Hand-over after the visit to the switchgear builder.

They build metal-clad 35 kV cubicles for indoor substations and need a three-pole withdrawable vacuum circuit breaker to go in them: 500 a year. One electrician must be able to rack it, and to work it when the control supply has failed.

**Ratings:** 40.5 kV, 50 Hz, 1250 A; 25 kA for 4 s, 63 kA peak; withstand 95 kV and 185 kV impulse, to IEC 62271-100. Condensation occurs, so they want 20 mm of creepage per kV.

**The cubicle is fixed:**
- Six round contacts, 49 mm in diameter, in insulating spouts. They are 275 mm apart between phases, at 622 and 972 mm above the rails, and must enter 15 to 25 mm.
- Rails 940 mm apart between centres. Test and service positions are 600 mm apart; contacts and shutters resist with up to 1 kN.
- A locking socket on each side, 20 mm wide and 25 mm deep.
- An earth contact on the left, seen from the back, 40 mm long, for a flat bar 4 mm thick. It must stay connected over the whole travel.
- An opening 1000 mm wide, from 250 to 1050 mm above the rails, which the breaker must close with earthed metal.
- A 58-pin control socket, 220 V AC or DC, at most 1 A running on any circuit.

**Room in the test position:** 1200 mm wide, 1200 mm high, 1100 mm deep. Their trolley carries 350 kg.

**Operation:**
- After a loss of supply it must still open, close and open once.
- Recharging takes 15 s at most by motor, and must also be possible by hand. No hand force above 250 N.
- Tripping must work down to 70% of the control voltage.
- It must refuse to close between the two positions, and refuse to move while closed.

The designer's answer:

**Keeping 40.5 kV inside a 275 mm pitch**

The cubicle fixes the phase pitch, so insulation comes first. Bare interrupters on post insulators would be the simplest pole. Their ceramics are 106 mm across, which leaves 275 − 106 = 169 mm of air between live end caps, where about 300 mm is usual at this voltage. So each interrupter is cast into epoxy. A 2 mm silicone cushion lies between ceramic and resin, because the two shrink differently, and about 10 mm of resin or more covers the cushion. Sheds outside and a skirt inside the hollow foot lengthen the surface path toward the 20 × 40.5 = 810 mm required.

The lower contact height sets the vertical layout. The insulating drive rod needs 310 mm between bare live and bare earthed metal, so the deck under the poles sits 228 mm above the rails. Only 82 mm remain between the deck's underside and the truck. I would like the mechanism directly below the poles, but its charging gear alone is 174 mm across. It goes beside the poles, on the operator's side, and a rocker under each pole carries the motion across. Both rocker arms are 140 mm, so 25 mm of rod stroke takes a swing of 10.2 degrees.

Of that stroke, 20 mm is contact gap and 5 mm is wipe, taken up by twenty disc springs at the foot of the rod. I estimate 3.1 kN of contact force. At 63 kA the constriction of the current at a single spot pushes the contacts apart with about 10⁻⁷ × 63 000² × ln(30/1) = 1.35 kN, so there is margin, to be proved by test.

The narrowest copper is the flexible link to the moving stem: two loops of fifty 0.1 mm foils, 44 mm wide, or 440 mm². That is 2.8 A/mm² at 1250 A. At 25 kA for 4 s it warms by 56.8² × 10¹² × 2.15 × 10⁻⁸ × 4 / (3.45 × 10⁶) = 80 K. The contact arms are 50 mm copper bars bored to 29 mm. They keep over 1200 mm² as far as the groove in which the fingers sit, and the bore saves nearly 1 kg on each of six.

Each arm ends in a tulip of 30 spring-loaded fingers. They close to 47 mm and open over the 49 mm stud. Their line of contact lies 7 mm inside the mouth and the arm's end 35 mm inside, so a stud can enter 15 to 25 mm.

**Energy without a supply**

A magnetic actuator has fewer parts than a spring drive. But closing takes about 150 J in some 50 ms: 3 kW, or 14 A at 220 V against the 1 A allowed. A capacitor could bridge that, but nobody can charge it by hand. Springs it is.

Two closing springs, 60 mm across in 9 mm wire, have a rate of 35 N/mm. Cranks of 28 mm throw stretch them from 10 to 66 mm: 2 × 35 × (66² − 10²) / 2 = 149 J. The same closing stroke stretches three opening springs, one at each rocker. Once the closing springs are recharged, the closed breaker therefore holds an open-close-open sequence.

Charging takes 90 N m at the camshaft. A hand lever directly on it, gripped 126 mm from its axis, would need 710 N. Through a 17:85 gear pair it needs 18 N m, or 143 N before friction. A 24-tooth ratchet takes three teeth a pull, about 21 pulls in all. The gearmotor gives 20 N m at 20 rpm on the same pinion, so 190 degrees of camshaft take 190 / 24 = 7.9 s. Just past dead centre a fixed lifter takes the drive pawl out of its ratchet, so motor and lever then run free.

On release, a milled cam swings the 30 mm main shaft, whose cranks and links push the rockers' front ends down. If all 250 N m passed through one lever's 8 mm cross pin, each shear plane would carry 250 / 0.030 = 8.3 kN, against 42.8 / 2 = 21.4 kN to ISO 8752. After closing, a one-way clutch holds the camshaft where its overrun ends.

Each release is a small magnet or a push button turning a half-shaft. The trip coil has 7150 turns and 455 ohms, so at 70% of 220 V DC it still has 0.7 × 220 / 455 × 7150 = 2420 ampere-turns. I estimate 33 N there, against 25 N needed. On AC the rectified mean is 0.9 of that, leaving 33 × 0.9² = 27 N: too close for an estimate, so the warm coil's pull on AC must be worked out before release.

**Moving the truck, and refusing to**

A direct push of 1 kN is four times the hand limit, so a screw moves the truck. The front beam bolts itself into the two sockets, and the screw pushes the truck away from it. A single-start Tr24 x 5 would hold itself but needs 120 turns. I take two starts, lead 10 mm: 60 turns at about 4 N m, under 250 N on any crank longer than 16 mm. Its 8.4 degree helix can run back when greased, so the screw may not be what holds a closed breaker.

A pawl on the middle rocker does that. When the contacts close, its nose drops into a notch in one guide bar (test) or behind the yoke that ties the bars' rear ends (service). Both faces of the nose are arcs about its pivot, so thrust cannot lift it. The other guide bar has two notches for a rocking rod. Anywhere between them the rod lifts a slide that blocks the closing half-shaft and holds the trip half-shaft turned.

**Five hundred a year**

Case, barrier and truck are mostly laser-cut and folded steel: 4 mm sides and deck, 2 mm barrier. Press tools would not pay at 500 sets. The tulip fingers are different, with 180 a breaker and 90 000 a year, so they are stamped. The 1500 poles are cast by pressure gelation, which asks for tapered, rounded sheds and draft in the arm sockets. The closing cam, latch plates and half-shafts are case-hardened 16MnCr5, the main shaft's levers are C45, and the other shafts are 42CrMo4. Bearings, dampers, motor, switches, disc springs and plug are bought.

The mechanism is built between two 6 mm plates as a module. Assembly runs: weld and coat the case; slide the module in from the front and bolt it from below and behind; thread the main shaft through its levers; fit poles and arms; hang the springs and rockers from below; bolt on the truck; fit barrier, wiring and covers.

**Where it stands against the brief**

The spring spreaders asked for below are not yet in the model that follows; they hold up its release, and so do the weak motor, the closing springs' initial tension, the trip coil's pull on AC, the narrow earthing rail, the plastic conduit and rubber grommets, and the gaps in the front cover until they are agreed.

- Size: met. 1050 wide, 1076 high, 977 mm from tulips to handles, against 1200, 1200 and 1100.
- Mass: estimated at 280 kg against 350; to be weighed.
- Contacts: pitch met at 275 mm, heights at 622 and 972. The pawl's 6 mm of play lets a closed breaker be cranked back by as much. With the line of contact 13 mm inside the mouth, a stud that enters 15 mm would be only 2 mm past it and would come off, drawing an arc. So the line lies 7 mm inside, which leaves 15 − 6 − 7 = 2 mm, if the rounding of the stud's end takes no more: to be checked in the cubicle. The steep mouth that this takes may raise the racking effort, and 40 mm from their seat instead of 34 the fingers press about 15% less: both to be tested.
- Travel: met, 60 × 10 = 600 mm. Rails: the wheels stand 455 to 477 mm from the middle, over rail centres at 470; the rails' width is to be asked of the buyer. The 19.9 mm locking bolts are thrown 25 mm, but have only 0.1 mm of play in their sockets: to be tried in the cubicle. The 1 kN racking effort is to be tested.
- Earth: length met. The rail is 670 mm long for 600 of travel plus a 40 mm contact. Its ends are only 34 × 4 = 136 mm², which 25 kA for 4 s would heat by over 800 K: the buyer must name the earth-fault current, and the rail be widened to suit.
- Opening: covered, with 25 mm to spare at the sides and 22 above and below. Slits of up to 4 mm beside the case and three 5 mm holes in the barrier stay open, too small for a finger. The rear conduit's 40 mm hole in the barrier and two 28 mm cable holes in the roof are filled with rubber and plastic only: a miss that calls for metal conduit and glands. The case is open to the contacts through slots in its deck and holes in its sides and roof, and plastic alone over a control opening of 185 × 295 mm in its metal front would not be the earthed metal asked for. So the steel cover runs on behind the plastic, cut out only for buttons, flags, counter and the lever with its pawl spring, which swings out through the sheet. At these cut-outs the earthed metal is still missed, the largest being 22 × 194 mm for the lever, widened to 43 mm over 32 mm of its height for the pawl spring, and 32 × 132 mm for the flags; the gaps left in them are to be agreed.
- Control plug: met with 58 pins. Current met at 0.5 A a circuit, against 1 A; the stronger motor asked for below must keep under 1 A too, and its inrush is to be tested.
- Recharging: 7.9 s by calculation, against 15. Hand force 143 N plus friction, perhaps 200. Both to be tested, and both hold only for closing springs wound almost without initial tension. With the 1 − 0.035 × 10 = 0.65 kN of it reckoned with below, charging would take about 119 N m: 119 × 17 / 85 / 0.126 = 189 N by hand before friction, and 24 N m from a motor that gives 20. Even without it, 200 N by hand means 200 × 0.126 = 25 N m. So before release the motor must be made stronger, and the springs' initial tension limited to keep the hand force under 250 N with friction.
- Open-close-open and tripping at 70%: provided for, to be tested; on AC the tripping isn't shown yet.
- 1250 A temperature rise, 25 kA, 63 kA, 95 kV, 185 kV and mechanical endurance: to be type-tested.
- Creepage: about 840 mm at the least by estimate, little above 810; to be measured.
- Interlocks: to be tested. Closing is barred after about 4.3 mm of travel, the pawl has about 6 mm of play, and the trip is held from 6.7 mm. That order must survive tolerances, so the slide's foot is adjustable.

Some weak spots remain. Bare tulips stand only 191 mm apart and rely on the cubicle's spouts; how far these cover them is still to be learnt from the buyer. Poles are exchanged whole. The module comes out only after the main shaft has been drawn. And a discharged closing spring can still hold over 1 kN, so the camshaft must be held before the springs or the clutch come off. Taking the springs off safely is still missed: a screw spreader for each must come with the breaker, to hold its end coils apart and so take the pull off its hooks before anything is undone. It has to be sized for a fully charged closing spring, which pulls with about 1 + 0.035 × 56 = 3 kN, and its claws must find a hold on coils that lie only 10 / 14 = 0.7 mm apart when the spring is discharged.

design.py (build123d, millimetres) builds the pieces and their assembly, and ends with product, the parts list, where each made piece names the folder of its shop programs. Its other words: bodies: what moves as one, the first standing still; joins: how the copies of a body hold; joints: a tree, each at 0 in the pose drawn; stops: copies that meet at the end of a range; loops: pins that close a linkage; couples: gears, screws, belts and cables; followers: pushed along until they touch; springs: their two ends; order: each copy with the way it comes from, and how far; show: about six seconds of the product at work; stands: false if it is held, hung or bolted down; along: threaded on before the wire is fixed; bends: pressed aside as the other moves; part_of: the larger machine; yearly: how many are made in a year; spec: the ratings, loads, sizes and flows of such a product; drives: what moves each axis; tools: tool points with their payload; harnesses: wires and cables with their ends, holds and runs, cut to length; fills: oil, gas, sand, potting or vacuum in a vessel, not drawn. Part 1 of 7:

FILE: design.py
"""40.5 kV, 1250 A indoor withdrawable vacuum circuit breaker: open, discharged, in the test position.

z = 0 under the wheels, y = 0 through the poles; the tulips face -y and the operator stands at +y.
A pair named ..._AT is the (y, z) of a shaft or pin that runs along x; angles count from +y toward +z.
"""
import math
from contextlib import contextmanager

from build123d import *


PHASE = 275
PHASES = (-PHASE, 0, PHASE)
SIDES = (-1, 1)
RUN = 0.05  # a running fit comes off the shaft
SLIP = 0.03  # off a long shaft that is pushed through its levers and bearings by hand
PRESS = 0.04  # interference of a press fit
PRINT_PLAY = 0.3  # in printed bores
CORNER_R = 5.5  # inside corners of milled cams and levers
QUENCH_R = 0.5  # the least inside corner of what is hardened
CLEAR = {3: 3.4, 4: 4.5, 5: 5.5, 6: 6.6, 8: 9, 10: 11, 12: 13.5, 16: 17}  # clearance holes
O = (0, 0)


def polar(centre, radius, angle):
    return centre[0] + radius * math.cos(math.radians(angle)), centre[1] + radius * math.sin(math.radians(angle))


def heading(a, b):
    return math.degrees(math.atan2(b[1] - a[1], b[0] - a[0]))


def swung(point, centre, angle):
    return polar(centre, math.dist(centre, point), heading(centre, point) + angle)


def reach(pivot, arm, other, link, side):
    """The angle of an arm about its pivot at which its end lies one link away from the other point."""
    span = math.dist(pivot, other)
    return heading(pivot, other) + side * math.degrees(math.acos((arm**2 + span**2 - link**2) / (2 * arm * span)))


# ---- Case
CASE_X, CASE_T, HOOD_T = 420, 4, 3
CASE_IN = CASE_X - CASE_T
BACK_Y, CASE_Y = -130, 488
PAN_Z, DECK_Z, KINK_Z, ROOF_Z = 146, 232, 465, 630
SKIRT_Z, DECK_Y = PAN_Z + 2 * CASE_T, CASE_Y - 2 * CASE_T
WALL_Y, SLOPE_Y, LIP_Y = 165, 120, 97
WINDOW_W, WINDOW_H, WINDOW_Z = 118, 45, 196
CHEEK_X, CHEEK_T, CHEEK_WINDOW_W, CHEEK_WINDOW_H = 28, 6, 64, 52
TRUCK_BOLTS = [(s * 396, y) for s in SIDES for y in (-100, 170, 440)]
SIDE_FOOT_X, SIDE_FLANGE_X, LIFT_HOLE, LIFT_HOLES_AT = 380, 365, 30, ((200, 590), (-60, 190))
LINK_SLOT_Y, LINK_SLOT_W, LINK_SLOT_L, ROD_HOLE = 280, 44, 170, 70
ROOF_HOLES = {10: (214, 225), 6.5: (-159, 235)}  # by diameter

# ---- Barrier, cover and fascia
BARRIER_X, BARRIER_Y, BARRIER_Z, BARRIER_T = 525, 270, 1076, 2
BARRIER_FLANGE, CAP_H, CAP_D, BARRIER_HOLES = 30, 36, 34, ((0, 1034), (160, 897), (184, 897))
EDGE_SCREW_X, EDGE_SCREW_ZS = 508, (1055, 860, 253)
STIFFENER_Z, STIFFENER_L = 654, 836
FLANGE_SCREW_Y = BARRIER_Y + 18
BARRIER_SCREW_XS, WING_SCREW_ZS = (-390, -130, 130, 390), (420, 590)
COVER_X, COVER_Z, COVER_T, COVER_D = 425, 307, 1.5, 34
COVER_Y = CASE_Y + COVER_T
PANEL_SCREW_X, COVER_SCREW_Z, APRON_SCREW_ZS, TOP_SCREWS = 380, 317, (248, 291), ((-18, 468), (27, 468))
FASCIA_X, FASCIA_H, FASCIA_D, FASCIA_Z, FASCIA_WALL, FASCIA_FLAT = 170, 320, 25.5, 468, 3, 100
FASCIA_Y = COVER_Y + FASCIA_D
FASCIA_SCREW_X, FASCIA_SCREW_Z, FASCIA_RIB, DRAFT = 130, 135, 1.5, 0.75
FASCIA_SCREWS = [(s * FASCIA_SCREW_X, t * FASCIA_SCREW_Z) for s in SIDES for t in SIDES]
FLAG_X, FLAG_W, FLAG_H, COUNTER_Z = 74, 24, 16, 429
BUTTON_XS, BUTTON_Z, BUTTON_W, BUTTON_H = (22, -16), 555, 23, 27  # close, open
HAND_X, HAND_T, HAND_WINDOW_Z, HAND_WINDOW_W, HAND_WINDOW_H = -55, 15, 431, 22, 184
COUNTER_W, COUNTER_H, BEADS, BEADS_Z, BEAD_PITCH, BEAD_W, BEAD_H, BEAD_R = 22, 8, 4, 590.5, 6, 3, 1.5, 0.8
SEAM_W, SEAM_DEPTH, SEAM_R, SEAM_XS, SEAM_ZS, FLAG_SEAM_ZS, BUTTON_SEAM_Z = 1, 0.5, 0.4, (91, 60, 38, -29, -80), (327, 585), (417, 482, 511, 543), 417
COVER_CUTS = [*[(x, BUTTON_Z, BUTTON_W + 3, BUTTON_H + 3) for x in BUTTON_XS], (FLAG_X, 532, 32, 132), (FLAG_X, COUNTER_Z, 40, 32),
              (HAND_X, 414, HAND_WINDOW_W, 194), (-74, 404, 26, 32)]  # (x, z, width, height) behind the fascia: buttons, flags, counter, hand lever and its pawl spring

# ---- Poles: heights from the deck
LOWER_ARM, ARM_PITCH = 394, 350
UPPER_ARM = LOWER_ARM + ARM_PITCH
FOOT_X, FOOT_Y, FOOT_APEX, FOOT_H = 107, 85, 108, 34
FOOT_BOLTS = [(s * 80, t * 62) for s in SIDES for t in SIDES]
LOW_SHEDS, LOW_SHED_Z, LOW_SHED_PITCH, LOW_SHED_R, LOW_SHED_TAPER, LOW_CORE_R, LOW_CORE_TAPER, LOW_SHED_T = 15, 54, 20, 103, 0.6, 83, 0.3, 10
TOP_SHEDS, TOP_SHED_Z, TOP_SHED_PITCH, TOP_SHED_R, TOP_CORE_R, TOP_SHED_T = 17, 478, 12.5, 75, 65, 7.5
WAIST_R, WAIST_Z, BEAD_Z, SHOULDER_Z, NECK_Z, POLE_H = 80, 432, 464, 702, 714, 790
HEAD_R, HEAD_Y, BOSS_R, RIM_L, BLEND_R = 49, 62, 46, 14, 7
TERMINAL_Y, TERMINAL_D, TERMINAL_FLAT, GUIDE_SEAT_Y, STEM_SEAT_Y, FOIL_SEAT_Y = -118, 60, 20, 27.5, 30, -70
PILOT_D, PILOT_L, ARM_THREAD_L = 30, 3, 34
SOCKET_R, SOCKET_L, SOCKET_DRAFT, SEAL_T, SEAL_SQUEEZE = 34.5, 30, 0.5, 2, 0.5  # each boss reaches over its arm's sleeve
TERMINAL_NECK_Y = TERMINAL_Y + SOCKET_L + 10
HEAD_SEAT_Z, HEAD_BORE, PLUG_D, PLUG_H, PLUG_TOP = 4, 20, 22, 5, 27  # the upper terminal's screw and the cap over it
INSERT_FLATS, INSERT_L, INSERT_THREAD_L, INSERT_WAIST_D, INSERT_WAIST = 22, 28, 21, 18, (12, 18)
CAVITY_R, CAVITY_MOUTH_R = 54, 73.5
PETTICOAT_TIP_Z, PETTICOAT_TIP_RS, PETTICOAT_TIP_ROUND = 105, (61, 56.5), 2  # a skirt in the cavity, for 810 of creepage at 20 per kV
PETTICOAT_ROOT_Z, PETTICOAT_ROOT_RS, PETTICOAT_ROOT_ROUND = 330, (69, 63), 2.5  # the end of the groove behind it

# ---- Vacuum interrupter
GAP, WIPE = 20, 5
STROKE = GAP + WIPE
CERAMIC_D, CERAMIC_BORE, CERAMIC_L = 106, 94, 108
BOTTLE_MID, SHIELD_T, END_CAP_H, END_CAP_T, END_CAP_R = 567, 1, 18, 1.5, 45
BOTTLE_HALF = SHIELD_T + CERAMIC_L
BOTTLE_FOOT, BOTTLE_TOP = BOTTLE_MID - BOTTLE_HALF - END_CAP_H, BOTTLE_MID + BOTTLE_HALF + END_CAP_H
STEM_D, STEM_FLAT, STEM_SHOULDER_D, CAP_BORE, NECK_D = 28, 12, 32, 36, 40
STEM_FLAT_L, STEM_SINK, FIXED_THREAD_L, MOVING_THREAD_L = 135, 2, 30, 21
CONTACT_D, CONTACT_T, CONTACT_Z, SPIGOT_D, SPIGOT_L, DISH_D, DISH_DEPTH = 60, 12, 578, 16, 5, 18, 1.5
SPIRALS, SPIRAL_W, SPIRAL = 4, 4, [polar(O, r, angle) for r, angle in ((15, 0), (24, 42), (34, 78))]
BELLOWS_D, BELLOWS_BORE, BELLOWS_L = 50, 38, 76
BELLOWS_Z = BOTTLE_FOOT + END_CAP_T
STEM_SHIELD_T, STEM_SHIELD_R, STEM_SHIELD_L, END_SHIELD_Z, CUSHION_T = 1.5, 27.5, 32, 648, 2
SHIELD_R, SHIELD_L, SHIELD_MOUTH_R, SHIELD_CURL = 45.5, 45, 42, 3  # the vapour shield keeps 15 from all that is live on either side of the open gap
GUIDE_SEAT_D, GUIDE_SEAT_L, GUIDE_NOSE_L, GUIDE_BODY_D, GUIDE_BODY_FLAT, GUIDE_PLAY = 34, 10, 30, 48, 18, 0.1

# ---- Foil link, insulating rod and contact spring
FOILS, FOIL_GAUGE, FOIL_L, FOIL_H, FOIL_W = 50, 0.1, 84, 52, 44
FOIL_T, FOIL_PAD_L = FOILS * FOIL_GAUGE, FOIL_L - FOIL_H
CLAMP_W, CLAMP_T, CLAMP_R, CLAMP_SCREW_Y, CLAMP_THREAD_L = 28, 6, 6, 30, 16
FOIL_Z = LOWER_ARM - FOIL_H
STEM_Z = FOIL_Z + FOIL_T
CUP_Z, CUP_H, CUP_D, GLAND_M, GLAND_L, COLLAR_T, DISCS, DISCS_L = 8, 98, 65, 54, 10, 6, 20, 61
FINE_PITCH, CUP_BORE, CUP_FLATS, CUP_FLATS_L, CUP_THREAD_L, POCKET_D, POCKET_L, VENT_FLAT, VENT_L = 1.5, 51, 60, 14, 12, 25, 16, 11.5, 16
GLAND_T, GLAND_BORE, SPANNER_HOLE, SPANNER_R, DRIVE_NECK_L, DRIVE_TOP = 5, 20, 5, 19, 20, COLLAR_T + DISCS_L + 6
DISCS_Z = CUP_Z + GLAND_L + COLLAR_T
CUP_CEILING = DISCS_Z + DISCS_L - CUP_Z
STUD_FLANGE_D, STUD_FLANGE_T, STUD_L, SHANK_D, SHANK_L, SHANK_WAIST = 36, 6, 26, 24, 34, (10, 22)
CONICAL_WASHER = (29, 13, 3)  # DIN 6796 for M12, pressed flat
ROD_Z, STUD_Z = CUP_Z + CUP_H, FOIL_Z - CONICAL_WASHER[2]
ROD_L = STUD_Z - STUD_FLANGE_T - ROD_Z
ROD_R, ROD_HEAD_R, ROD_SHEDS, ROD_SHED_Z, ROD_SHED_PITCH, ROD_SHED_R, ROD_SHED_T = 22, 30, 12, 28.5, 16.5, 48, 8
ROD_BELL_R, ROD_BELL_L, ROD_BELL_TOP = 42, CUP_H - CUP_FLATS_L - 1, 10  # the resin runs down over the spring cup
ROD_END_FOOT, ROD_END_TOP, ROD_END_THREAD_L, ROD_END_FLATS, ROD_END_FLATS_L, WIPE_SETTING = 15, 30, 20, 27, 10, 3

# ---- Arms and tulips: tulip 49 for 1250 A
ARM_L, ARM_D, ARM_BORE, ARM_FLOOR, NOSE_D = 182, 50, 29, 22, 49
TULIP_START, TULIP_L, TULIP_D = 162, 55, 84
FINGER_PAIRS, FINGER_T, FINGER_GRIP_D, FINGER_CROWN, FINGER_BUMP, BUMP_R, GROOVE_D = 15, 3, 47, 7, 8, 5, 45
GARTER_R, GARTER_COIL, GARTER_PLACES = 40, 4, (4.5, 11.5, 43.5, 50.5)
CAGE_PLACES, CAGE_T, CAGE_SEAT_R, CAGE_POST_R = (18, 35.5), 1.5, 31.5, 37
CAGE_BORE, CAGE_POST_D, CAGE_POST_ANGLES, CAGE_GAP = 54, 5, (60, 180, 300), CAGE_PLACES[1] - CAGE_PLACES[0] - CAGE_T
CAGE_RIVET_D, CAGE_HEAD_D, CAGE_HEAD_H = 2.8, 4.2, 1.4  # the posts' ends

# ---- Pole drive
ROCKER_AT, FULCRUM_D, ROCKER_ARM, ROCKER_X, ROCKER_T, SPRING_ARM = (140, 190), 20, 140, 15.5, 6, 82
ROCKER_TILT = math.degrees(math.atan(STROKE / 2 / ROCKER_ARM))
ROCKER_OUT, ROCKER_HUB, ROCKER_HUB_D, ROCKER_SEAT_D = ROCKER_X + ROCKER_T, CHEEK_X - 1.7, 38, 34
ROCKER_END, ROCKER_SLOT, LINK_FORK_L, ROLLER_FORK_X, ROLLER_FORK_W = ROCKER_ARM + 17, 0.7, 38, 22, 18
ROD_PIN_AT = (0, ROCKER_AT[1] - STROKE / 2)
DRIVE_SCREW_TIP = ROD_PIN_AT[1] + ROD_END_TOP - ROD_END_THREAD_L + WIPE_SETTING - (DECK_Z + CUP_Z + GLAND_L)
MAIN_AT, SHAFT_D, HUB_D, CRANK_R, LEVER_T, LINK_L, FORK_W, PIN_D = (280, 316), 30, 50, 50, 20, 90, 30, 16
LINK_FOOT_AT = polar(ROCKER_AT, ROCKER_ARM, ROCKER_TILT)
CRANK_ANGLE = reach(MAIN_AT, CRANK_R, LINK_FOOT_AT, LINK_L, 1)
SWING = CRANK_ANGLE - reach(MAIN_AT, CRANK_R, polar(ROCKER_AT, ROCKER_ARM, -ROCKER_TILT), LINK_L, 1)
CRANK_PIN_AT = polar(MAIN_AT, CRANK_R, CRANK_ANGLE)
SPRING_PIN_AT, HOOK_PIN_D = polar(ROCKER_AT, SPRING_ARM, ROCKER_TILT), 12
HANGER_AT, HANGER_L, EYE_W, EYE_BORE = (SPRING_PIN_AT[0], 486), 160, 12, 10
HANGER_PLATE_YS, HANGER_PLATE_T = (172, 250), 6
HANGER_PLATE_Z = ROOF_Z - HOOD_T - HANGER_PLATE_T
PAD_W, PAD_L, DAMPER_D, DAMPER_X, DAMPER_Y, DAMPER_TRAVEL, DAMPER_OUT = 30, 72, 20, 200, 220, 9.5, 22.5
STOP_Z = MAIN_AT[1] - PAD_W / 2
DAMPER_Z = STOP_Z + DAMPER_TRAVEL - DAMPER_OUT
HOLDER_D, HOLDER_H, HOLDER_BORE, HOLDER_THREAD = 36, STOP_Z - DECK_Z, 21, (30, 60)
OVERSWING, OVERLIFT, HEEL_X, HEEL_R = SWING + 4, 1, 11, 6  # the stop beyond closed
HEEL_L = (MAIN_AT[0] - DAMPER_Y - HOLDER_D / 2 - HEEL_R - HEEL_X * math.cos(math.radians(OVERSWING))) / math.sin(math.radians(OVERSWING))

# ---- Mechanism module
PLATE_IN, PLATE_T, PLATE_FRONT, PLATE_TOP, BAR = 92, 6, 470, 612, 25
PLATE_OUT, PLATE_BACK = PLATE_IN + PLATE_T, WALL_Y + HOOD_T
FLOOR_BARS_AT = [(y, DECK_Z + BAR / 2) for y in (PLATE_BACK + BAR / 2, 450)]
WALL_BAR_AT, BUTTON_BAR_AT, BAR_BOLT_X = (PLATE_BACK + BAR / 2, 520), (405, BUTTON_Z), 60
BEARING_D, BEARING_W, HOUSING_SPIGOT, HOUSING_SINK, HOUSING_FLANGE_T = 55, 13, 62, 4, 6  # ball bearing 6006
HOUSING_SCREW_R, HOUSING_SCREW_ANGLES = 38, (0, 120, 240)
UNIT_FLANGE_T, UNIT_BOLT_R, UNIT_HOLE, UNIT_RING_D, SHAFT_HOLE = 13, 58.5, 16, 41, 36  # flanged unit UCFL206, ISO 3228
CAM_AT, CAM_X, CAM_T, CAM_BASE_R, ROLLER_ARM, ROLLER_D = (335, 408), -32, 16, 25, 75, 32
ROLLER_ANGLE = reach(MAIN_AT, ROLLER_ARM, CAM_AT, CAM_BASE_R + ROLLER_D / 2, -1)
ROLLER_AT = polar(MAIN_AT, ROLLER_ARM, ROLLER_ANGLE)
CHARGED, RISE_FROM, RISE_STEEPEST, RISE_TO, DWELL_TO, DROP = 190, 195, 215, 327, 328, 346  # turns of the camshaft from discharged
LET_DOWN, CAM_UNDERCUT, CAM_HUB_D, CAM_HUB_L = 1.5, 15, 46, 36  # the cam's last flank lets the main shaft down by so many degrees, onto the latch
CAM_ENDS = (CAM_X - CAM_T / 2, CAM_X - CAM_T / 2 + CAM_HUB_L)
STOP_ARM_X, FLAG_CAM_X, GEAR_X, SPRING_CRANK_X = 22, 72, 119, 148
CAMSHAFT_END, BEARING_OUT, KEY_X = SPRING_CRANK_X + CAM_T / 2, PLATE_OUT - HOUSING_SINK + BEARING_W, sum(CAM_ENDS) / 2
ANCHOR_AT, ANCHOR_D, THROW, THROW_PIN_D, CLOSING_SPRING_X = (192, 585), 20, 28, 20, 189
SLEEVE_D, SLEEVE_HALF, SLEEVE_GROOVE, SLEEVE_FLANGE_D, SLEEVE_FLANGE_T, THROW_SHOULDER_D = 26, 5.5, 0.5, 34, 2, 30  # in the closing spring's eye
HOOK_CLIP_X = CLOSING_SPRING_X + SLEEVE_HALF + SLEEVE_FLANGE_T + 0.1
THROW_ANGLE = heading(CAM_AT, ANCHOR_AT)
THROW_AT = polar(CAM_AT, THROW, THROW_ANGLE)
MODULE, PINION_TEETH, PINION_W, WHEEL_TEETH, MESH_ANGLE, LAY_D = 2, 17, 20, 85, -16, 20
GEAR_RATIO, ROOT_R, PINION_SHOULDER_D = WHEEL_TEETH / PINION_TEETH, 0.4 * MODULE, 26
LAY_AT = polar(CAM_AT, MODULE * (PINION_TEETH + WHEEL_TEETH) / 2, MESH_ANGLE)
COUPLING_X, COUPLING_L, COUPLING_PIN_X, MOTOR_X, MOTOR_SCREW_R = -106, 34, -116, -148, 33
COUPLING_D, MOTOR_D, MOTOR_PILOT_D, WHEEL_HOLES, WHEEL_HOLE_D, WHEEL_HOLE_R = 48, 80, 52, 6, 25, 58
MOTOR_CLUTCH_D, MOTOR_CLUTCH_W, NEEDLE_D = 40, 12, 22  # CSK17, HK1616
MOTOR_SCREW_ANGLES = (45, 135, 225, 315)
RING_FLOOR, RING_SPIGOT_D, RING_SINK, RING_EAR_R, RING_EAR_W, RING_EAR_T, RING_EAR_ANGLES = 6, 34, 7, 48, 16, 10, (60, 240)
RATCHET_X, RATCHET_T, RATCHET_L, RATCHET_TEETH, RATCHET_R, RATCHET_ROOT_R, RATCHET_PIN_X = -72, 10, 20, 24, 30, 26, -81
PAWL_T, PAWL_R, PAWL_LEAD, POST_R, POST_LEAD, FEED_ANGLE, HOLD_ANGLE = 8, 46, 45, 60, 5, 60, 240
HAND_SWING, HAND_STOP_R, HAND_TOP_Z, HAND_FOOT_Z, RETURN_ANGLE = 47, 47, 507, 357, 122  # a pull takes three teeth
HAND_HUB_D, HAND_SEAT_D, HAND_HUB_L, HAND_GRIP_W = 34, 30, 45, 12
HAND_FACE, HAND_SLOT = HAND_X - HAND_T / 2, [polar(O, HAND_STOP_R, 180 + a) for a in (0.45, HAND_SWING / 2, HAND_SWING - 0.45)]
PAWLS_AT = [polar(LAY_AT, PAWL_R, a + PAWL_LEAD) for a in (FEED_ANGLE, HOLD_ANGLE)]
PAWL_TAILS_AT = [polar(LAY_AT, POST_R, a + PAWL_LEAD) for a in (FEED_ANGLE, HOLD_ANGLE)]
PAWL_POSTS_AT = [polar(LAY_AT, POST_R, a + POST_LEAD) for a in (FEED_ANGLE, HOLD_ANGLE)]
HAND_STOP_AT, RETURN_AT, RETURN_POST_AT = polar(LAY_AT, HAND_STOP_R, 180), polar(LAY_AT, POST_R, RETURN_ANGLE), (328, 462)

# ---- Drive pawl: drawn about the camshaft with its tip on the x axis. The lifter holds it out of its ratchet while the springs are charged.
WHEEL_BUSH_D, WHEEL_BUSH_L, WHEEL_HUB_D, WHEEL_PLAY, WHEEL_PINS = 34, 30, 40, 0.2, [polar(O, 28, 120 * k) for k in range(3)]
DRIVE_TEETH, DRIVE_R, DRIVE_ROOT_R, DRIVE_LIFT, DRIVE_STUD_D, DRIVE_STUD = 30, 44, 40, 7.5, 10, (0.9, PAWL_T + 0.2)
CARRIER_X, CARRIER_T, CARRIER_RIM, LIFTER_D, LIFTER_HEAD_D, LIFTER_ANGLE, LIFTER_LAG = SPRING_CRANK_X - CAM_T / 2, 9, 13, 16, 45, -55, 2.5
DRIVE_PAWL_X, DRIVE_SPRING_X, DRIVE_RATCHET_T = CARRIER_X - 1 - PAWL_T / 2, CARRIER_X + 13, CARRIER_X - WHEEL_PLAY - GEAR_X - CAM_T / 2
DRIVE_PIVOT, DRIVE_HEEL, DRIVE_HEEL_R, DRIVE_TAIL = polar(O, 64, 44), polar(O, 74, 78), 6, (49, 18)
DRIVE_POST, LIFTED_HEEL = polar(DRIVE_TAIL, math.dist(PAWL_TAILS_AT[0], PAWL_POSTS_AT[0]), 135), swung(DRIVE_HEEL, DRIVE_PIVOT, DRIVE_LIFT)
DRIVE_ANGLE = LIFTER_ANGLE - CHARGED - LIFTER_LAG - heading(O, LIFTED_HEEL)  # the tip leaves the teeth 6 degrees past dead centre
DRIVE_PIVOT_AT, DRIVE_TAIL_AT, DRIVE_POST_AT = (polar(CAM_AT, math.hypot(*p), heading(O, p) + DRIVE_ANGLE) for p in (DRIVE_PIVOT, DRIVE_TAIL, DRIVE_POST))
PAWL_LIFTER_AT = polar(CAM_AT, math.hypot(*LIFTED_HEEL) + DRIVE_HEEL_R + LIFTER_HEAD_D / 2, LIFTER_ANGLE)

# ---- Backstop: a one-way clutch bearing CSK30P holds the camshaft where its overrun ends after closing.
BACKSTOP_X, BACKSTOP_D, BACKSTOP_W, BACKSTOP_RACE_D, BACKSTOP_BALL_D = -122, 62, 16, 42, 5
FLAT_KEY_H, FLAT_KEY_SINK, FLAT_KEYWAY_R = 5, 3.1, SHAFT_D / 2 + 2  # DIN 6885-3
TORQUE_ARM_L, TORQUE_ARM_W, TORQUE_BOSS_D, TORQUE_EYE_D, TORQUE_BLEND_R, TORQUE_PLAY = math.dist(CAM_AT, ANCHOR_AT), 24, 90, 38, 20, 3
TORQUE_ARM_ANGLE = reach(CAM_AT, TORQUE_ARM_L, ANCHOR_AT, TORQUE_PLAY / 2, 1)

# ---- Latches and releases
LATCH_AT, LATCH_X, LATCH_T, LATCH_SEAT_D, LATCH_SWING, LATCH_STOP_AT, LATCH_RIM = (188, 340), 52, 4, 26, 11, (251, 264), 8  # the sector's thrust passes 6.6 from the shaft
LATCH_SHAFT_D, LATCH_HUB_D, LATCH_SPACER_D, LATCH_PLAY = 20, 31, 24, 0.4
STRUT_L, STRUT_W, STRUT_FORK_W, STRUT_FORK_L, STRUT_LEAN, LATCH_ROLLER_D, LATCH_PIN_D = 42, 24, 18, 28, 4, 20, 10
LATCH_NEEDLE_D, LATCH_NEEDLE_L, LATCH_ROLLER_W, LATCH_GAP = 14, 15, STRUT_FORK_W - 0.4, STRUT_W + 0.4  # HK1015
LATCH_W = LATCH_GAP + 2 * LATCH_T
SECTOR_R, SECTOR_LAND_R, SECTOR_CLOSED, LATCH_SEAT_R, LATCH_SEAT_ANGLE = 52, 38, 100, 49, 113  # the cam throws the sector 1 past the roller
LATCH_SEAT_AT = polar(MAIN_AT, LATCH_SEAT_R, LATCH_SEAT_ANGLE)
STRUT_SET = LATCH_SEAT_ANGLE - math.degrees(math.asin(LATCH_ROLLER_D / 2 / LATCH_SEAT_R)) - 90 - STRUT_LEAN
STRUT_AT = polar(LATCH_SEAT_AT, -STRUT_L, STRUT_SET)
STRUT_ANGLE = reach(STRUT_AT, STRUT_L, MAIN_AT, SECTOR_R + LATCH_ROLLER_D / 2, 1)
LATCH_ROLLER_AT, STRUT_GRIP = polar(STRUT_AT, STRUT_L, STRUT_ANGLE), LATCH_W + 0.4
RELEASE_Z, HALF_D, HALF_JOURNAL_D, HALF_SET, HALF_PASS, NOTCH_PLAY, NOTCH_R = 497, 20, 12, 15, 0.5, 1.5, 1
CLOSE_AT, TRIP_AT = (CAM_AT[0], RELEASE_Z), (245, RELEASE_Z)
RELEASES_AT = (CLOSE_AT, TRIP_AT)
STOP_ARM_R, TAIL_R = math.dist(CAM_AT, CLOSE_AT) - HALF_PASS, math.dist(LATCH_AT, TRIP_AT) - HALF_PASS
STOP_ARM_ANGLE = reach(CAM_AT, STOP_ARM_R, CLOSE_AT, HALF_D / 2, -1) - CHARGED
TAIL_GAP, TAIL_LAND, TAIL_PIN_R = 1.5, 11, 135
TAIL_ANGLE = reach(LATCH_AT, TAIL_R, TRIP_AT, HALF_D / 2 + TAIL_GAP, -1)
TAIL_PIN_AT, LATCH_POST_AT, STRUT_POST_AT = polar(LATCH_AT, TAIL_PIN_R, TAIL_ANGLE - 3), (345, 462), (224, 288)
LUG_XS, LUG_ROOT_X, LUG_YS, LUG_DROP, LUG_ARM, LUG_GAP = (-89, -65), -78, (16, 31), 15, 26, 2.5  # on the trip paddle, for the interlock slide
PADDLE_SEAT, PADDLE_T, PADDLE_SCREW_XS, PADDLE_EYE, PADDLE_POST = 7, 3, (-50, -20), 52, 48
PADDLE_FACE, PADDLE_FLAT = PADDLE_SEAT + PADDLE_T, (-81, -4)
BUTTON_STROKE, BUTTON_Y, BUTTON_L, BUTTON_SOCKET, BUTTON_PIN, BUTTON_STEM_D, PUSH_ROD_D = 14, 487, 30, 16, 8, 12.5, 8
COIL_ARM, COIL_OFFSET, COIL_STROKE, COIL_L, COIL_W, COIL_H, COIL_WALL = 24, 41, 6, 50, 50, 36, 3
COIL_X, COIL_IN, COIL_SCREWS = COIL_W / 2 - PLATE_IN, COIL_L / 2 - COIL_WALL, ((-14, 11), (14, -11))
PLUNGER_D, PLUNGER_PLAY, PLUNGER_HEAD_D, PLUNGER_OUT, CONE_L = 16, 0.1, 22, 13, 5
PLUNGER_DRILL, PLUNGER_DRILL_L, PUSH_PIN_HEAD_D, PUSH_PIN_SEAT_D = 2.8, 9, 7, 3
CORE_D, CORE_L, CORE_SPIGOT_D, CORE_SPIGOT_L, LINER_FLANGE_T, PUSH_PIN_D, PUSH_PIN_SINK = 18, 16, 12, 5.5, 1, 4, 8
CORE_FACE, CORE_TIP, LINER_FACE = CORE_L - COIL_IN, -COIL_IN - CORE_SPIGOT_L, COIL_L / 2 + LINER_FLANGE_T
PLUNGER_TIP = CORE_FACE - CONE_L + COIL_STROKE
WINDING_D, WINDING_BORE, WINDING_L, WINDING_TURNS, WINDING_WIRE, WINDING_LEAD_ANGLE = 38, 20.4, 36.6, 7150, 0.18, 70  # 33 N at 70% of the voltage; tripping takes 25 at most
BOBBIN_H, BOBBIN_FLANGE_T, BOBBIN_PLAY, BOBBIN_DRAFT, BOBBIN_R = 40, 1.6, 0.1, 0.2, 0.5
SMALL_SPRING_X, LATCH_SPRING_X, PAWL_SPRING_X, STUD_D, STUD_COLLAR_D = 72, 76, -81, 8, 14
HOLD_COLLAR_D, STOP_COLLAR_D, STOP_PIN_D, STUD_THREAD_L = 16, 20, 10, 12

# ---- Indicators and switches
CHARGE_FLAG_AT, NOSE_R, FLAG_CAM_R, FLAG_CAM_LOW, FLAG_DROP = (375, 497), 6, 40, 28, 179
FLAG_ARM_W, FLAG_WEB, FLAG_HUB, FLAG_SPRING_Y, FLAG_LUG, FLAG_POST_Z = 10, 6, 21, 420, 9, 447
SWITCH_PLUNGER, SWITCH_FREE, SWITCH_T, SWITCH_PUSH, SWITCH_HOLES = 6.3, 10.75, 10.3, 1.7, ((-11.1, 5.15), (11.1, -5.15))  # V3 size
SWITCH_SETTING = 3  # each switch is set along its plunger
MOTOR_SWITCH_AT = (397, CHARGE_FLAG_AT[1] + FLAG_ARM_W / 2 + SWITCH_FREE - SWITCH_PUSH)
SPRING_SWITCHES = ("motor switch", "charged switch")  # the charge flag lets both go once the closing springs are latched
COUNTER_AT, COUNTER_SCREWS, COUNTER_ROD_H = (470, COUNTER_Z), ((-12, -8), (-12, 8)), 56
AUX_AT, AUX_L, AUX_ARM, AUX_LINK_L, AUX_CRANK_X, AUX_CRANK_T, AUX_SCREW = (453, 557), 140, 36, 320, 240, 8, 24
AUX_ANGLE = reach(AUX_AT, AUX_ARM, CRANK_PIN_AT, AUX_LINK_L, -1)
AUX_PIN_AT = polar(AUX_AT, AUX_ARM, AUX_ANGLE)
GUIDE_COLLAR, SLIDE_T, SLIDE_W, SLIDE_Y, SLIDE_FOOT_Z, SLIDE_TOP_Z, SLIDE_LIFT = 5, 3, 18, 309, 152, 484.5, 9.5
SLIDE_END_Z, SLIDE_SCREW_ZS, SLIDE_SETTING, SLIDE_OVERTRAVEL = 262, (270, 290), 6, 3
SLIDE_X, SLIDE_STUD_ZS = GUIDE_COLLAR + SLIDE_T / 2 - PLATE_IN, (362, 455)
SLIDE_FRONT, SLIDE_ARM_Y, SLIDE_ARM_Z, SLIDE_ARM_H = SLIDE_Y + SLIDE_W / 2, TRIP_AT[0] + LUG_ARM, RELEASE_Z - LUG_DROP - LUG_GAP, 12
BLOCK_X, BLOCK_AT, BLOCK_R, BLOCK_SWING, BLOCK_TAB_AT, BLOCK_POST_AT = -SLIDE_X, (300, 385), 108, 8, (281.5, 480), (355, 480)  # the closing block
FINGER_R, BLOCK_NOSE_R = 36, 5  # a pin stands so far out of the main shaft, and holds the block off while the breaker is open
BLOCK_NOSE_AT = polar(polar(MAIN_AT, FINGER_R - 6, ROLLER_ANGLE - 90), BLOCK_NOSE_R + 4, ROLLER_ANGLE)
AUX_LINK_X = AUX_CRANK_X + AUX_CRANK_T + GUIDE_COLLAR + 0.1
BOARD_X, BOARD_Z, BOARD_W, BOARD_H, BOARD_R, BOARD_T, STANDOFF_D, STANDOFF_L = -355, 545, 90, 130, 3, 1.6, 4.2, 12
CONTROL_VOLTS, MOTOR_OHMS, COIL_OHMS = 220, 440, 455
RECTIFIER_W, RECTIFIER_T, RECTIFIER_H, RECTIFIER_PITCH, RECTIFIER_STUD_L = 28.6, 11, 24, 16.6, 20  # KBPC case
RECTIFIERS_AT = [(355 - 45 * k, 505) for k in range(3)]  # motor, closing, trip
RECTIFIER_TABS = [(s * RECTIFIER_PITCH / 2, t * RECTIFIER_PITCH / 2) for s, t in ((1, 1), (-1, -1), (1, -1), (-1, 1))]  # plus, minus, and the two for the supply
AUX_DECKS, AUX_TERMINAL_OUT, AUX_TERMINAL = [16 + 12 * k for k in range(10)], 26, 10
SWITCH_COMMON, SWITCH_MAKE, SWITCH_BREAK = (-9, -15.95), (21.9, -1.5), (21.9, 4.5)  # tips of the tabs
BOARD_HOLES = [(s * (BOARD_W / 2 - 5), t * (BOARD_H / 2 - 5)) for s in SIDES for t in SIDES]

# ---- What sits on the shafts, as (x, angle), and on the module's plates
CRANKS = [(x, CRANK_ANGLE) for x in PHASES]
PAD_LEVERS = [(s * DAMPER_X, 180) for s in SIDES]
ROLLER_LEVER, SECTOR = (CAM_X, ROLLER_ANGLE), (LATCH_X, SECTOR_CLOSED + SWING)
SPRING_CRANKS, STOP_ARM, FLAG_CAM = [(s * SPRING_CRANK_X, THROW_ANGLE) for s in SIDES], (STOP_ARM_X, STOP_ARM_ANGLE), (FLAG_CAM_X, 0)
INNER_CLIP_X, MAIN_SHAFT_END, BLOCK_FINGER = PLATE_OUT - HOUSING_SINK - 0.15, CASE_X - 1, (BLOCK_X, ROLLER_ANGLE)  # with end play to the bearings
HAND_CLIPS = [(HAND_FACE - 1.6, -1), (HAND_FACE + HAND_HUB_L + 1.6, 1)]  # (face, way)
BARS_AT = (*FLOOR_BARS_AT, WALL_BAR_AT, BUTTON_BAR_AT)
UNIT_BOLTS_AT = [(MAIN_AT[0] + s * UNIT_BOLT_R, MAIN_AT[1]) for s in SIDES]
MOTOR_SCREWS_AT = [polar(LAY_AT, MOTOR_SCREW_R, a) for a in MOTOR_SCREW_ANGLES]
RING_SCREWS_AT = [polar(LAY_AT, RING_EAR_R, a) for a in RING_EAR_ANGLES]
COILS_AT = [(y + COIL_OFFSET, z + COIL_ARM) for y, z in RELEASES_AT]
RELEASE_COILS = list(zip(("closing", "trip"), COILS_AT))
COIL_SCREWS_AT = [(y + u, z + v) for y, z in COILS_AT for u, v in COIL_SCREWS]
AUX_SCREWS_AT = [(AUX_AT[0], AUX_AT[1] + s * AUX_SCREW) for s in SIDES]
COUNTER_SCREWS_AT = [(COUNTER_AT[0] + u, COUNTER_AT[1] + v) for u, v in COUNTER_SCREWS]
SPRING_SWITCH_SCREWS_AT = [(MOTOR_SWITCH_AT[0] + u, MOTOR_SWITCH_AT[1] - v) for u, v in SWITCH_HOLES]
SLIDE_STUDS_AT = [(SLIDE_Y, z) for z in SLIDE_STUD_ZS]
PADDLE_POSTS_AT = [(y + PADDLE_POST, z + PADDLE_EYE) for y, z in RELEASES_AT]
LEFT_POSTS_AT, RIGHT_POSTS_AT = (PAWL_POSTS_AT[1], RETURN_POST_AT, *PADDLE_POSTS_AT), (LATCH_POST_AT, STRUT_POST_AT, BLOCK_POST_AT, (FLAG_SPRING_Y, FLAG_POST_Z))
GUIDE_STUD = (GUIDE_COLLAR, SLIDE_T + 0.2)  # (collar, grip)
FEED_STUD = (HAND_FACE - RATCHET_X - PAWL_T / 2 - 0.1, PAWL_T + 0.2)
HOLD_STUD = (PLATE_IN + RATCHET_X - PAWL_T / 2 - 0.1, PAWL_T + 0.2)
FLAG_STUD = (PLATE_IN - FLAG_CAM_X + FLAG_WEB / 2 - FLAG_HUB - 0.1, FLAG_HUB + 0.2)

# ---- Terminal strip, plug and conduits
STRIP_X, STRIP_Y, STRIP_L, STRIP_WAYS, RAIL_H, RAIL_SCREW_XS = 65, 400, 244, 46, 7.5, (-35, 165)
STRIP_PITCH, STRIP_HALF, STRIP_ENTRY = 5.2, 21, 18
WAYS = [(k - (STRIP_WAYS - 1) / 2) * STRIP_PITCH for k in range(STRIP_WAYS)]
GROMMET_D, GROMMET_BORE, GROMMETS = 28, 20, ((-18, 320), (130, 320))
LEAD_D, LEAD_Y, LEAD_Z, LEAD_CLIP_X, LEAD_CLIP_Y, LEAD_CLIP_T, PLUG_X, PLUG_W, PLUG_ENTRY = 20, 445, 644, -115, 423, 2, -320, 46, 20
LEAD_START_X, LEAD_END_X = PLUG_X + PLUG_W / 2 - PLUG_ENTRY, LEAD_CLIP_X + 10
LOOP_XS, LOOP_YS, LOOP_RISE, LEAD_BEND = (-282, -70), (304, 476), 22, 40  # the parked lead lies in one turn: 800 are free between clip and plug, for the 600 of racking
LEAD_PATH = [(LEAD_START_X, STRIP_Y, LEAD_Z), (LOOP_XS[1], STRIP_Y, LEAD_Z), (LOOP_XS[1], LOOP_YS[0], LEAD_Z), (LOOP_XS[0], LOOP_YS[0], LEAD_Z + LOOP_RISE),
             (LOOP_XS[0], LOOP_YS[1], LEAD_Z + LOOP_RISE), (LEAD_CLIP_X - 20, LEAD_Y, LEAD_Z), (LEAD_END_X, LEAD_Y, LEAD_Z)]
CONDUIT_D, CONDUIT_BORE, CONDUIT_HOLE, CONDUIT_BEND = 32, 25, 40, 30
RIDGE_PITCH, RIDGE_H = 0.22, 0.06  # of a conduit, in diameters
CONDUIT_TOP, CONDUIT_FOOT, CONDUIT_Y = (202, 658), (-207, 362), WALL_Y - 28  # (x, z); behind the middle pole it keeps to the wall
SLOPE_ANGLE = heading((SLOPE_Y, DECK_Z), (WALL_Y, KINK_Z))
SLOPE_IN = Vector(0, *polar(O, 1, SLOPE_ANGLE - 90))
CONDUIT_ENTRY = Vector(CONDUIT_FOOT[0], SLOPE_Y + (CONDUIT_FOOT[1] - DECK_Z) / math.tan(math.radians(SLOPE_ANGLE)), CONDUIT_FOOT[1])
CONDUIT_PATH = [*[(CONDUIT_TOP[0], BARRIER_Y + y, CONDUIT_TOP[1]) for y in (15, -25)], (100, CONDUIT_Y, CONDUIT_TOP[1]), (-120, CONDUIT_Y, 432), CONDUIT_ENTRY - 46 * SLOPE_IN, CONDUIT_ENTRY + 15 * SLOPE_IN]
GUARD_Z, GUARD_ANGLE, GUARD_T, GUARD_H = 558, 45, 2, 40

# ---- Truck
PAN_X, PAN_H, PAN_T, PAN_Y = 460, 60, 3, 530
CARRIAGE_X, CARRIAGE_Z, CARRIAGE_LIP, SILL_T, SIDE_BAR_T = 452, 12, 4, 4, 8
CARRIAGE_TOP = PAN_Z - PAN_H
WHEEL_D, WHEEL_FLANGE_D, WHEEL_W, AXLE_D, AXLE_COLLAR, STUB_COLLAR = 36, 44, 22, 12, 3, 34
WHEEL_BORE, WHEEL_FLANGE_T, AXLE_FLATS, AXLE_HEXAGON_L = 16, 5, 19, 8
WHEELS_AT, SHUTTER_ROLLER_AT = [(y, WHEEL_FLANGE_D / 2) for y in (-114, 514)], (-100, 118)
TRAVEL, SCREW_Z, SCREW_D, SCREW_LEAD, JOURNAL_D, SCREW_TIP_Y = 600, 117, 24, 10, 16, -156
SCREW_STARTS, SCREW_PITCH, SCREW_ROOT_D, NUT_BORE, NUT_ROOT_D, GROOVE_FLOOR = 2, 5, 18.5, 19, 24.5, 1.8  # Tr24 x 10 (P5) LH, ISO 2904
THREAD_YS, SCREW_SQUARE = (-107.5, PAN_Y - PAN_T), 12
YOKE_Y, YOKE_T = -108, 16
NUT_Y, NUT_FACE_Y, NUT_D, NUT_SCREW_X, COLLAR_D, COLLAR_L = YOKE_Y + TRAVEL, PAN_Y - PAN_T, 40, 26, 32, 12
NUT_FLANGE_W, NUT_FLANGE_H, NUT_FLANGE_T, NIPPLE_PLACE, NIPPLE_SEAT = 70, 45, 12, 11, 19
NUT_PHASE = (SCREW_PITCH / 2 - NUT_Y) % SCREW_PITCH
TAIL_W, TAIL_H, TAIL_T, TAIL_BORE = 85, 50, 15, 16.5
BEAM_X, BEAM_Y, BEAM_D, BEAM_H, BEAM_WALL = 450, 560, 40, 60, 3
BEAM_BACK, BEAM_FRONT = BEAM_Y - BEAM_D / 2, BEAM_Y + BEAM_D / 2
BOLT_D, BOLT_THROW, BOLT_TAIL_X, BOLT_CLIP_X, BLOCK_XS, BLOCK_L = 20, 25, 42, 250, (160, 438), 20
PEG_D, PEG_GUIDE_D, PEG_X = 6, 6.8, BOLT_THROW + 1
LOCK_PIN_X, LOCK_PIN_D, LOCK_PIN_HEAD, LOCK_PIN_THROW, LOCK_SPRING_Y = 135, 12, 16, 7, PAN_Y + 3
BOSS_D, BOSS_BORE, KEY_HOLE = 30, JOURNAL_D + 2, 13
HANDLE_X, HANDLE_SPAN, HANDLE_OUT, HANDLE_D, HANDLE_SEAT, HANDLE_BEND, HANDLE_THREAD_L = 325, 100, 76, 12, 6, 24, 18
HANDLE_LEGS = [HANDLE_X + s * HANDLE_SPAN / 2 for s in SIDES]
GUIDE_BAR_X, GUIDE_BAR_T, GUIDE_BAR_H, GUIDE_BAR_Z, RAMP, YOKE_SCREW, YOKE_H = 60, 6, 30, 115, 55, 7, 40
BAR_GUIDE_T, BAR_GUIDE_SCREW = 8, 12
DOG_T, DOG_RS, DOG_DEPTH, DOG_PLAY, DOG_SLOT_W, DOG_SLOT_YS = 8, (318, 334), 9, 5.5, 11, (315, 480)  # the racking pawl's nose, about the rockers' fulcrum
BAR_TOP, YOKE_EAR_X = GUIDE_BAR_Z + GUIDE_BAR_H / 2, 104
LEAF_T, LEAF_W, LEAF_L, LEAF_PRESS = 0.5, 10, 18, 0.3  # the earthing spring
BAR_GUIDE_SCREWS = [(s * GUIDE_BAR_X + t * BAR_GUIDE_SCREW, GUIDE_BAR_Z) for s in SIDES for t in SIDES]
FEELER_X, FEELER_Y, FEELER_Z, FEELER_D, FEELER_BEND, SADDLE_YS, SADDLE_SCREW_X = -150, 505, 124, 10, 15, (332, 468), 13
SADDLE_H, SADDLE_W, LIFTER_X = PAN_Z - PAN_T - FEELER_Z, 15, SLIDE_X + 2
FEELER_PIN_D, FEELER_PIN_L, FEELER_PLAY = 3, 20, 0.2  # a pin on either side of the front saddle holds the interlock rod endwise
FEELER_PINS = [(FEELER_X, SADDLE_YS[1] + s * ((SADDLE_W + FEELER_PIN_D) / 2 + FEELER_PLAY)) for s in SIDES]
COLLAR_YS = (NUT_FACE_Y + COLLAR_L / 2, BEAM_FRONT + 1.2 + COLLAR_L / 2)
FEELER_PATH = [(8 - GUIDE_BAR_X, FEELER_Y, FEELER_Z), (FEELER_X, FEELER_Y, FEELER_Z), (FEELER_X, SLIDE_Y, FEELER_Z), (LIFTER_X, SLIDE_Y, FEELER_Z), (LIFTER_X, SLIDE_Y, SLIDE_FOOT_Z)]
SQUARE_YS = (COLLAR_YS[1] + 8, COLLAR_YS[1] + 30)
SADDLE_SCREWS = [(FEELER_X + s * SADDLE_SCREW_X, y) for y in SADDLE_YS for s in SIDES]
YOKE_SCREWS_AT = [(YOKE_Y - YOKE_T / 2, GUIDE_BAR_Z + s * YOKE_SCREW) for s in SIDES]
STRIKER_X, STRIKER_L, SERVICE_SWITCH_X, SWITCH_PAD_T = 150, 30, 92, 4
SWITCH_SEAT_Z = PAN_Z - PAN_T - SWITCH_PAD_T
STRIKER_Z = SWITCH_SEAT_Z - 7
POSITION_SWITCHES = [(STRIKER_X + SWITCH_PLUNGER, BEAM_BACK - STRIKER_L - SWITCH_FREE + SWITCH_PUSH, 1), (SERVICE_SWITCH_X, NUT_Y + SWITCH_FREE - SWITCH_PUSH, -1)]  # x, y, way of the plunger
POSITION_SWITCH_SCREWS = [(x - s * u, y + s * v) for x, y, s in POSITION_SWITCHES for u, v in SWITCH_HOLES]
TRUCK_GROMMET = (200, 440)
EARTH_X, EARTH_Y, EARTH_W, EARTH_T, EARTH_BOLT_X, EARTH_BOLT_YS = -464, -102, 60, 4, -444, (50, 270, 490)
EARTH_L, EARTH_LEAD_IN = TRAVEL + 70, 1.2  # a jaw of 40 lies wholly on the rail in both positions
BOND_STUD_XS, BOND_Z, PAN_HOLE_X, PAN_SLOT = (-208, 74), 113, 149, (62, 99)

# ---- What holds the wiring
LOOM_AT, TRUCK_LOOM_AT, EARTH_SCREW, LUG_T, MOUNT_H = (320, 585), (405, 256), (-150, 355), 0.8, 5
ROOF_SCREWS = {6: [*[(x, FLANGE_SCREW_Y) for x in BARRIER_SCREW_XS], *TOP_SCREWS, (LEAD_CLIP_X, LEAD_CLIP_Y), EARTH_SCREW],
               5: [(x, STRIP_Y) for x in RAIL_SCREW_XS]}
SIDE_MOUNT_AT, BAR_MOUNT_X = (415, 520), 48
ROOF_MOUNTS = {"corner": (-290, 320), "trunk": (-185, 320), "motor tie": (-365, 350)}
DECK_MOUNTS = {"rear": (-150, 260), "front": (-150, 350), "right": (172, TRUCK_GROMMET[1])}
SLOPE_MOUNT = CONDUIT_ENTRY + HOOD_T * SLOPE_IN + Vector(45, *polar(O, -75, SLOPE_ANGLE))
LEAD_MOUNTS = {"near": (-62, 444), "far": (70, 444)}
PAN_MOUNTS = {"test tie": DECK_MOUNTS["right"], "service tie": (124, 462)}

# ---- Coil springs: outside diameter, wire, active coils, and free less fitted length
CLOSING_SPRING = (60, 9, 14, -10)
OPENING_SPRING = (36, 7, 28, -25)
RETURN_SPRING = (10, 1, 46, -18)
LATCH_SPRING = (10, 1.2, 50, -26)
STRUT_SPRING = (11, 1.4, 30, -36)
PADDLE_SPRING = (8, 0.8, 28, -7)
PAWL_SPRING = (7, 0.7, 29, -12)
FLAG_SPRING = (8, 1, 19, -12)
BLOCK_SPRING = (8, 0.8, 42, -28)
BUTTON_SPRING = (16, 1, 10, 15)
PLUNGER_SPRING = (18.5, 0.9, 3, 6)
BOLT_SPRING = (26, 2, 9, 18)
LOCK_PIN_SPRING = (10.5, 0.8, 4, 12)
CONED_ENDS = {CLOSING_SPRING: (35.5, 36), OPENING_SPRING: (25, 34)}  # mean diameter and length of the small eyes, which keep the bending in them under 800 MPa
POST_D, POST_NECK_D, POST_NECK_W, POST_END, HOOK_HOLE, HOOK_WEB = 6, 4, 1.6, 3, 4, 3
NECK_DEPTH = 0.2  # of the groove in which a heavy hook lies, in wires


# ---- Helpers
X, Y, Z = Vector(1, 0, 0), Vector(0, 1, 0), Vector(0, 0, 1)
ON_BASE = (Align.CENTER, Align.CENTER, Align.MIN)
CUT = Mode.SUBTRACT


def outline(*corners):
    """A face in the XY plane through corners (u, v) or (u, v, radius)."""
    if sum(a[0] * b[1] - a[1] * b[0] for a, b in zip(corners, corners[1:] + corners[:1])) < 0:
        corners = corners[::-1]
    points, runs = [Vector(c[0], c[1]) for c in corners], []
    for k, (corner, p) in enumerate(zip(corners, points)):
        if len(corner) == 2:
            runs.append([p])
            continue
        a, b = (points[k - 1] - p).normalized(), (points[(k + 1) % len(points)] - p).normalized()
        half = math.acos(a.dot(b)) / 2
        leg, sag = corner[2] / math.tan(half), corner[2] / math.sin(half) - corner[2]
        runs.append([p + a * leg, p + (a + b).normalized() * sag, p + b * leg])
    edges = []
    for run, following in zip(runs, runs[1:] + runs[:1]):
        if len(run) == 3:
            edges.append(Edge.make_three_point_arc(*run))
        if (following[0] - run[-1]).length > 1e-6:
            edges.append(Edge.make_line(run[-1], following[0]))
    return Face(Wire(edges))


def folded(thickness, *middle, radius=1):
    """The section of a sheet along its middle line, bent at an inside radius of so many thicknesses."""
    points = [Vector(*p) for p in middle]
    ways = [(b - a).normalized() for a, b in zip(points, points[1:])]
    faces = {1: [], -1: []}
    for p, before, after in zip(points, ways[:1] + ways, ways + ways[-1:]):
        mitre, turn = Z.cross(before + after) / (1 + before.dot(after)), before.cross(after).Z
        for s in SIDES:
            q = p + mitre * (s * thickness / 2)
            faces[s].append((q.X, q.Y, thickness * (radius if s * turn > 0 else radius + 1)) if abs(turn) > 1e-9 else (q.X, q.Y))
    return outline(*faces[1], *faces[-1][::-1])

def oblong(centre, width, height, radius):
    return outline(*[(centre[0] + s * width / 2, centre[1] + t * height / 2, radius) for s, t in ((-1, -1), (1, -1), (1, 1), (-1, 1))])


def pie(radius, start, end):
    a, b, c = (polar(O, radius, angle) for angle in (start, (start + end) / 2, end))
    return Face(Wire([Edge.make_line(O, a), Edge.make_three_point_arc(a, b, c), Edge.make_line(c, O)]))


def prism(face, axis, start, end, mode=Mode.ADD):
    """Extrudes a face along an axis; its (u, v) are the other two coordinates in the order x, y, z."""
    plane, way = {"x": (Plane.YZ.offset(start), X), "y": (Plane.XZ.offset(-start), Y), "z": (Plane.XY.offset(start), Z)}[axis]
    extrude(plane * face, amount=end - start, dir=way, mode=mode)


def turned(*corners, mode=Mode.ADD):
    """Revolves corners (r, z) about the z axis."""
    revolve(Plane.XZ * outline(*corners), Axis.Z, mode=mode)


def turned_y(z, *corners, mode=Mode.ADD):
    """Revolves corners (r, y) about a line along y at height z."""
    revolve(Plane.XY.offset(z) * outline(*corners), Axis((0, 0, z), Y), mode=mode)


def slab(xs, ys, zs, mode=Mode.ADD):
    with Locations((sum(xs) / 2, sum(ys) / 2, sum(zs) / 2)):
        Box(abs(xs[1] - xs[0]), abs(ys[1] - ys[0]), abs(zs[1] - zs[0]), mode=mode)


def rounds(d, axis, start, end, *places, mode=Mode.ADD):
    """Cylinders along an axis, at places given by the other two coordinates."""
    k, turn = {"x": (0, (0, 90, 0)), "y": (1, (90, 0, 0)), "z": (2, (0, 0, 0))}[axis]
    with Locations(*[(*p[:k], (start + end) / 2, *p[k:]) for p in places or [O]]):
        Cylinder(d / 2, abs(end - start), rotation=turn, mode=mode)


def holes(d, axis, start, end, *places):
    rounds(d, axis, start, end, *places, mode=CUT)


def shaft(d, start, end, edge=0.5):
    turned((0, start), (d / 2 - edge, start), (d / 2, start + edge), (d / 2, end - edge), (d / 2 - edge, end), (0, end))


def ring(outside, bore, length):
    with BuildPart() as part:
        rounds(outside, "z", 0, length)
        holes(bore, "z", 0, length)
    return part.part


def hexagon(flats, start, end, mode=Mode.ADD):
    prism(outline(*[polar(O, flats / math.sqrt(3), 60 * k) for k in range(6)]), "z", start, end, mode)


def flatted(d, flat, axis, start, end, mode=Mode.ADD):
    """A round bar along z with two flats, each so far from its middle along the axis."""
    face = Face(Wire.make_circle(d / 2)) & Face.make_rect(*{"x": (2 * flat, 2 * d), "y": (2 * d, 2 * flat)}[axis])
    prism(face, "z", start, end, mode)


def facing(point, way):
    """Places a piece with its z axis along way."""
    return Plane(point, x_dir=Y if abs(way.X) > 0.5 else X, z_dir=way).location


def on_x(x, at, angle=0, way=1):
    """Places a piece with its z axis along x and its x axis at an angle in the (y, z) plane."""
    return Plane((x, *at), x_dir=(0, *polar(O, 1, angle)), z_dir=X * way).location


# ---- Standard parts
PITCH = {3: 0.5, 4: 0.7, 5: 0.8, 6: 1, 8: 1.25, 10: 1.5, 12: 1.75, 16: 2}
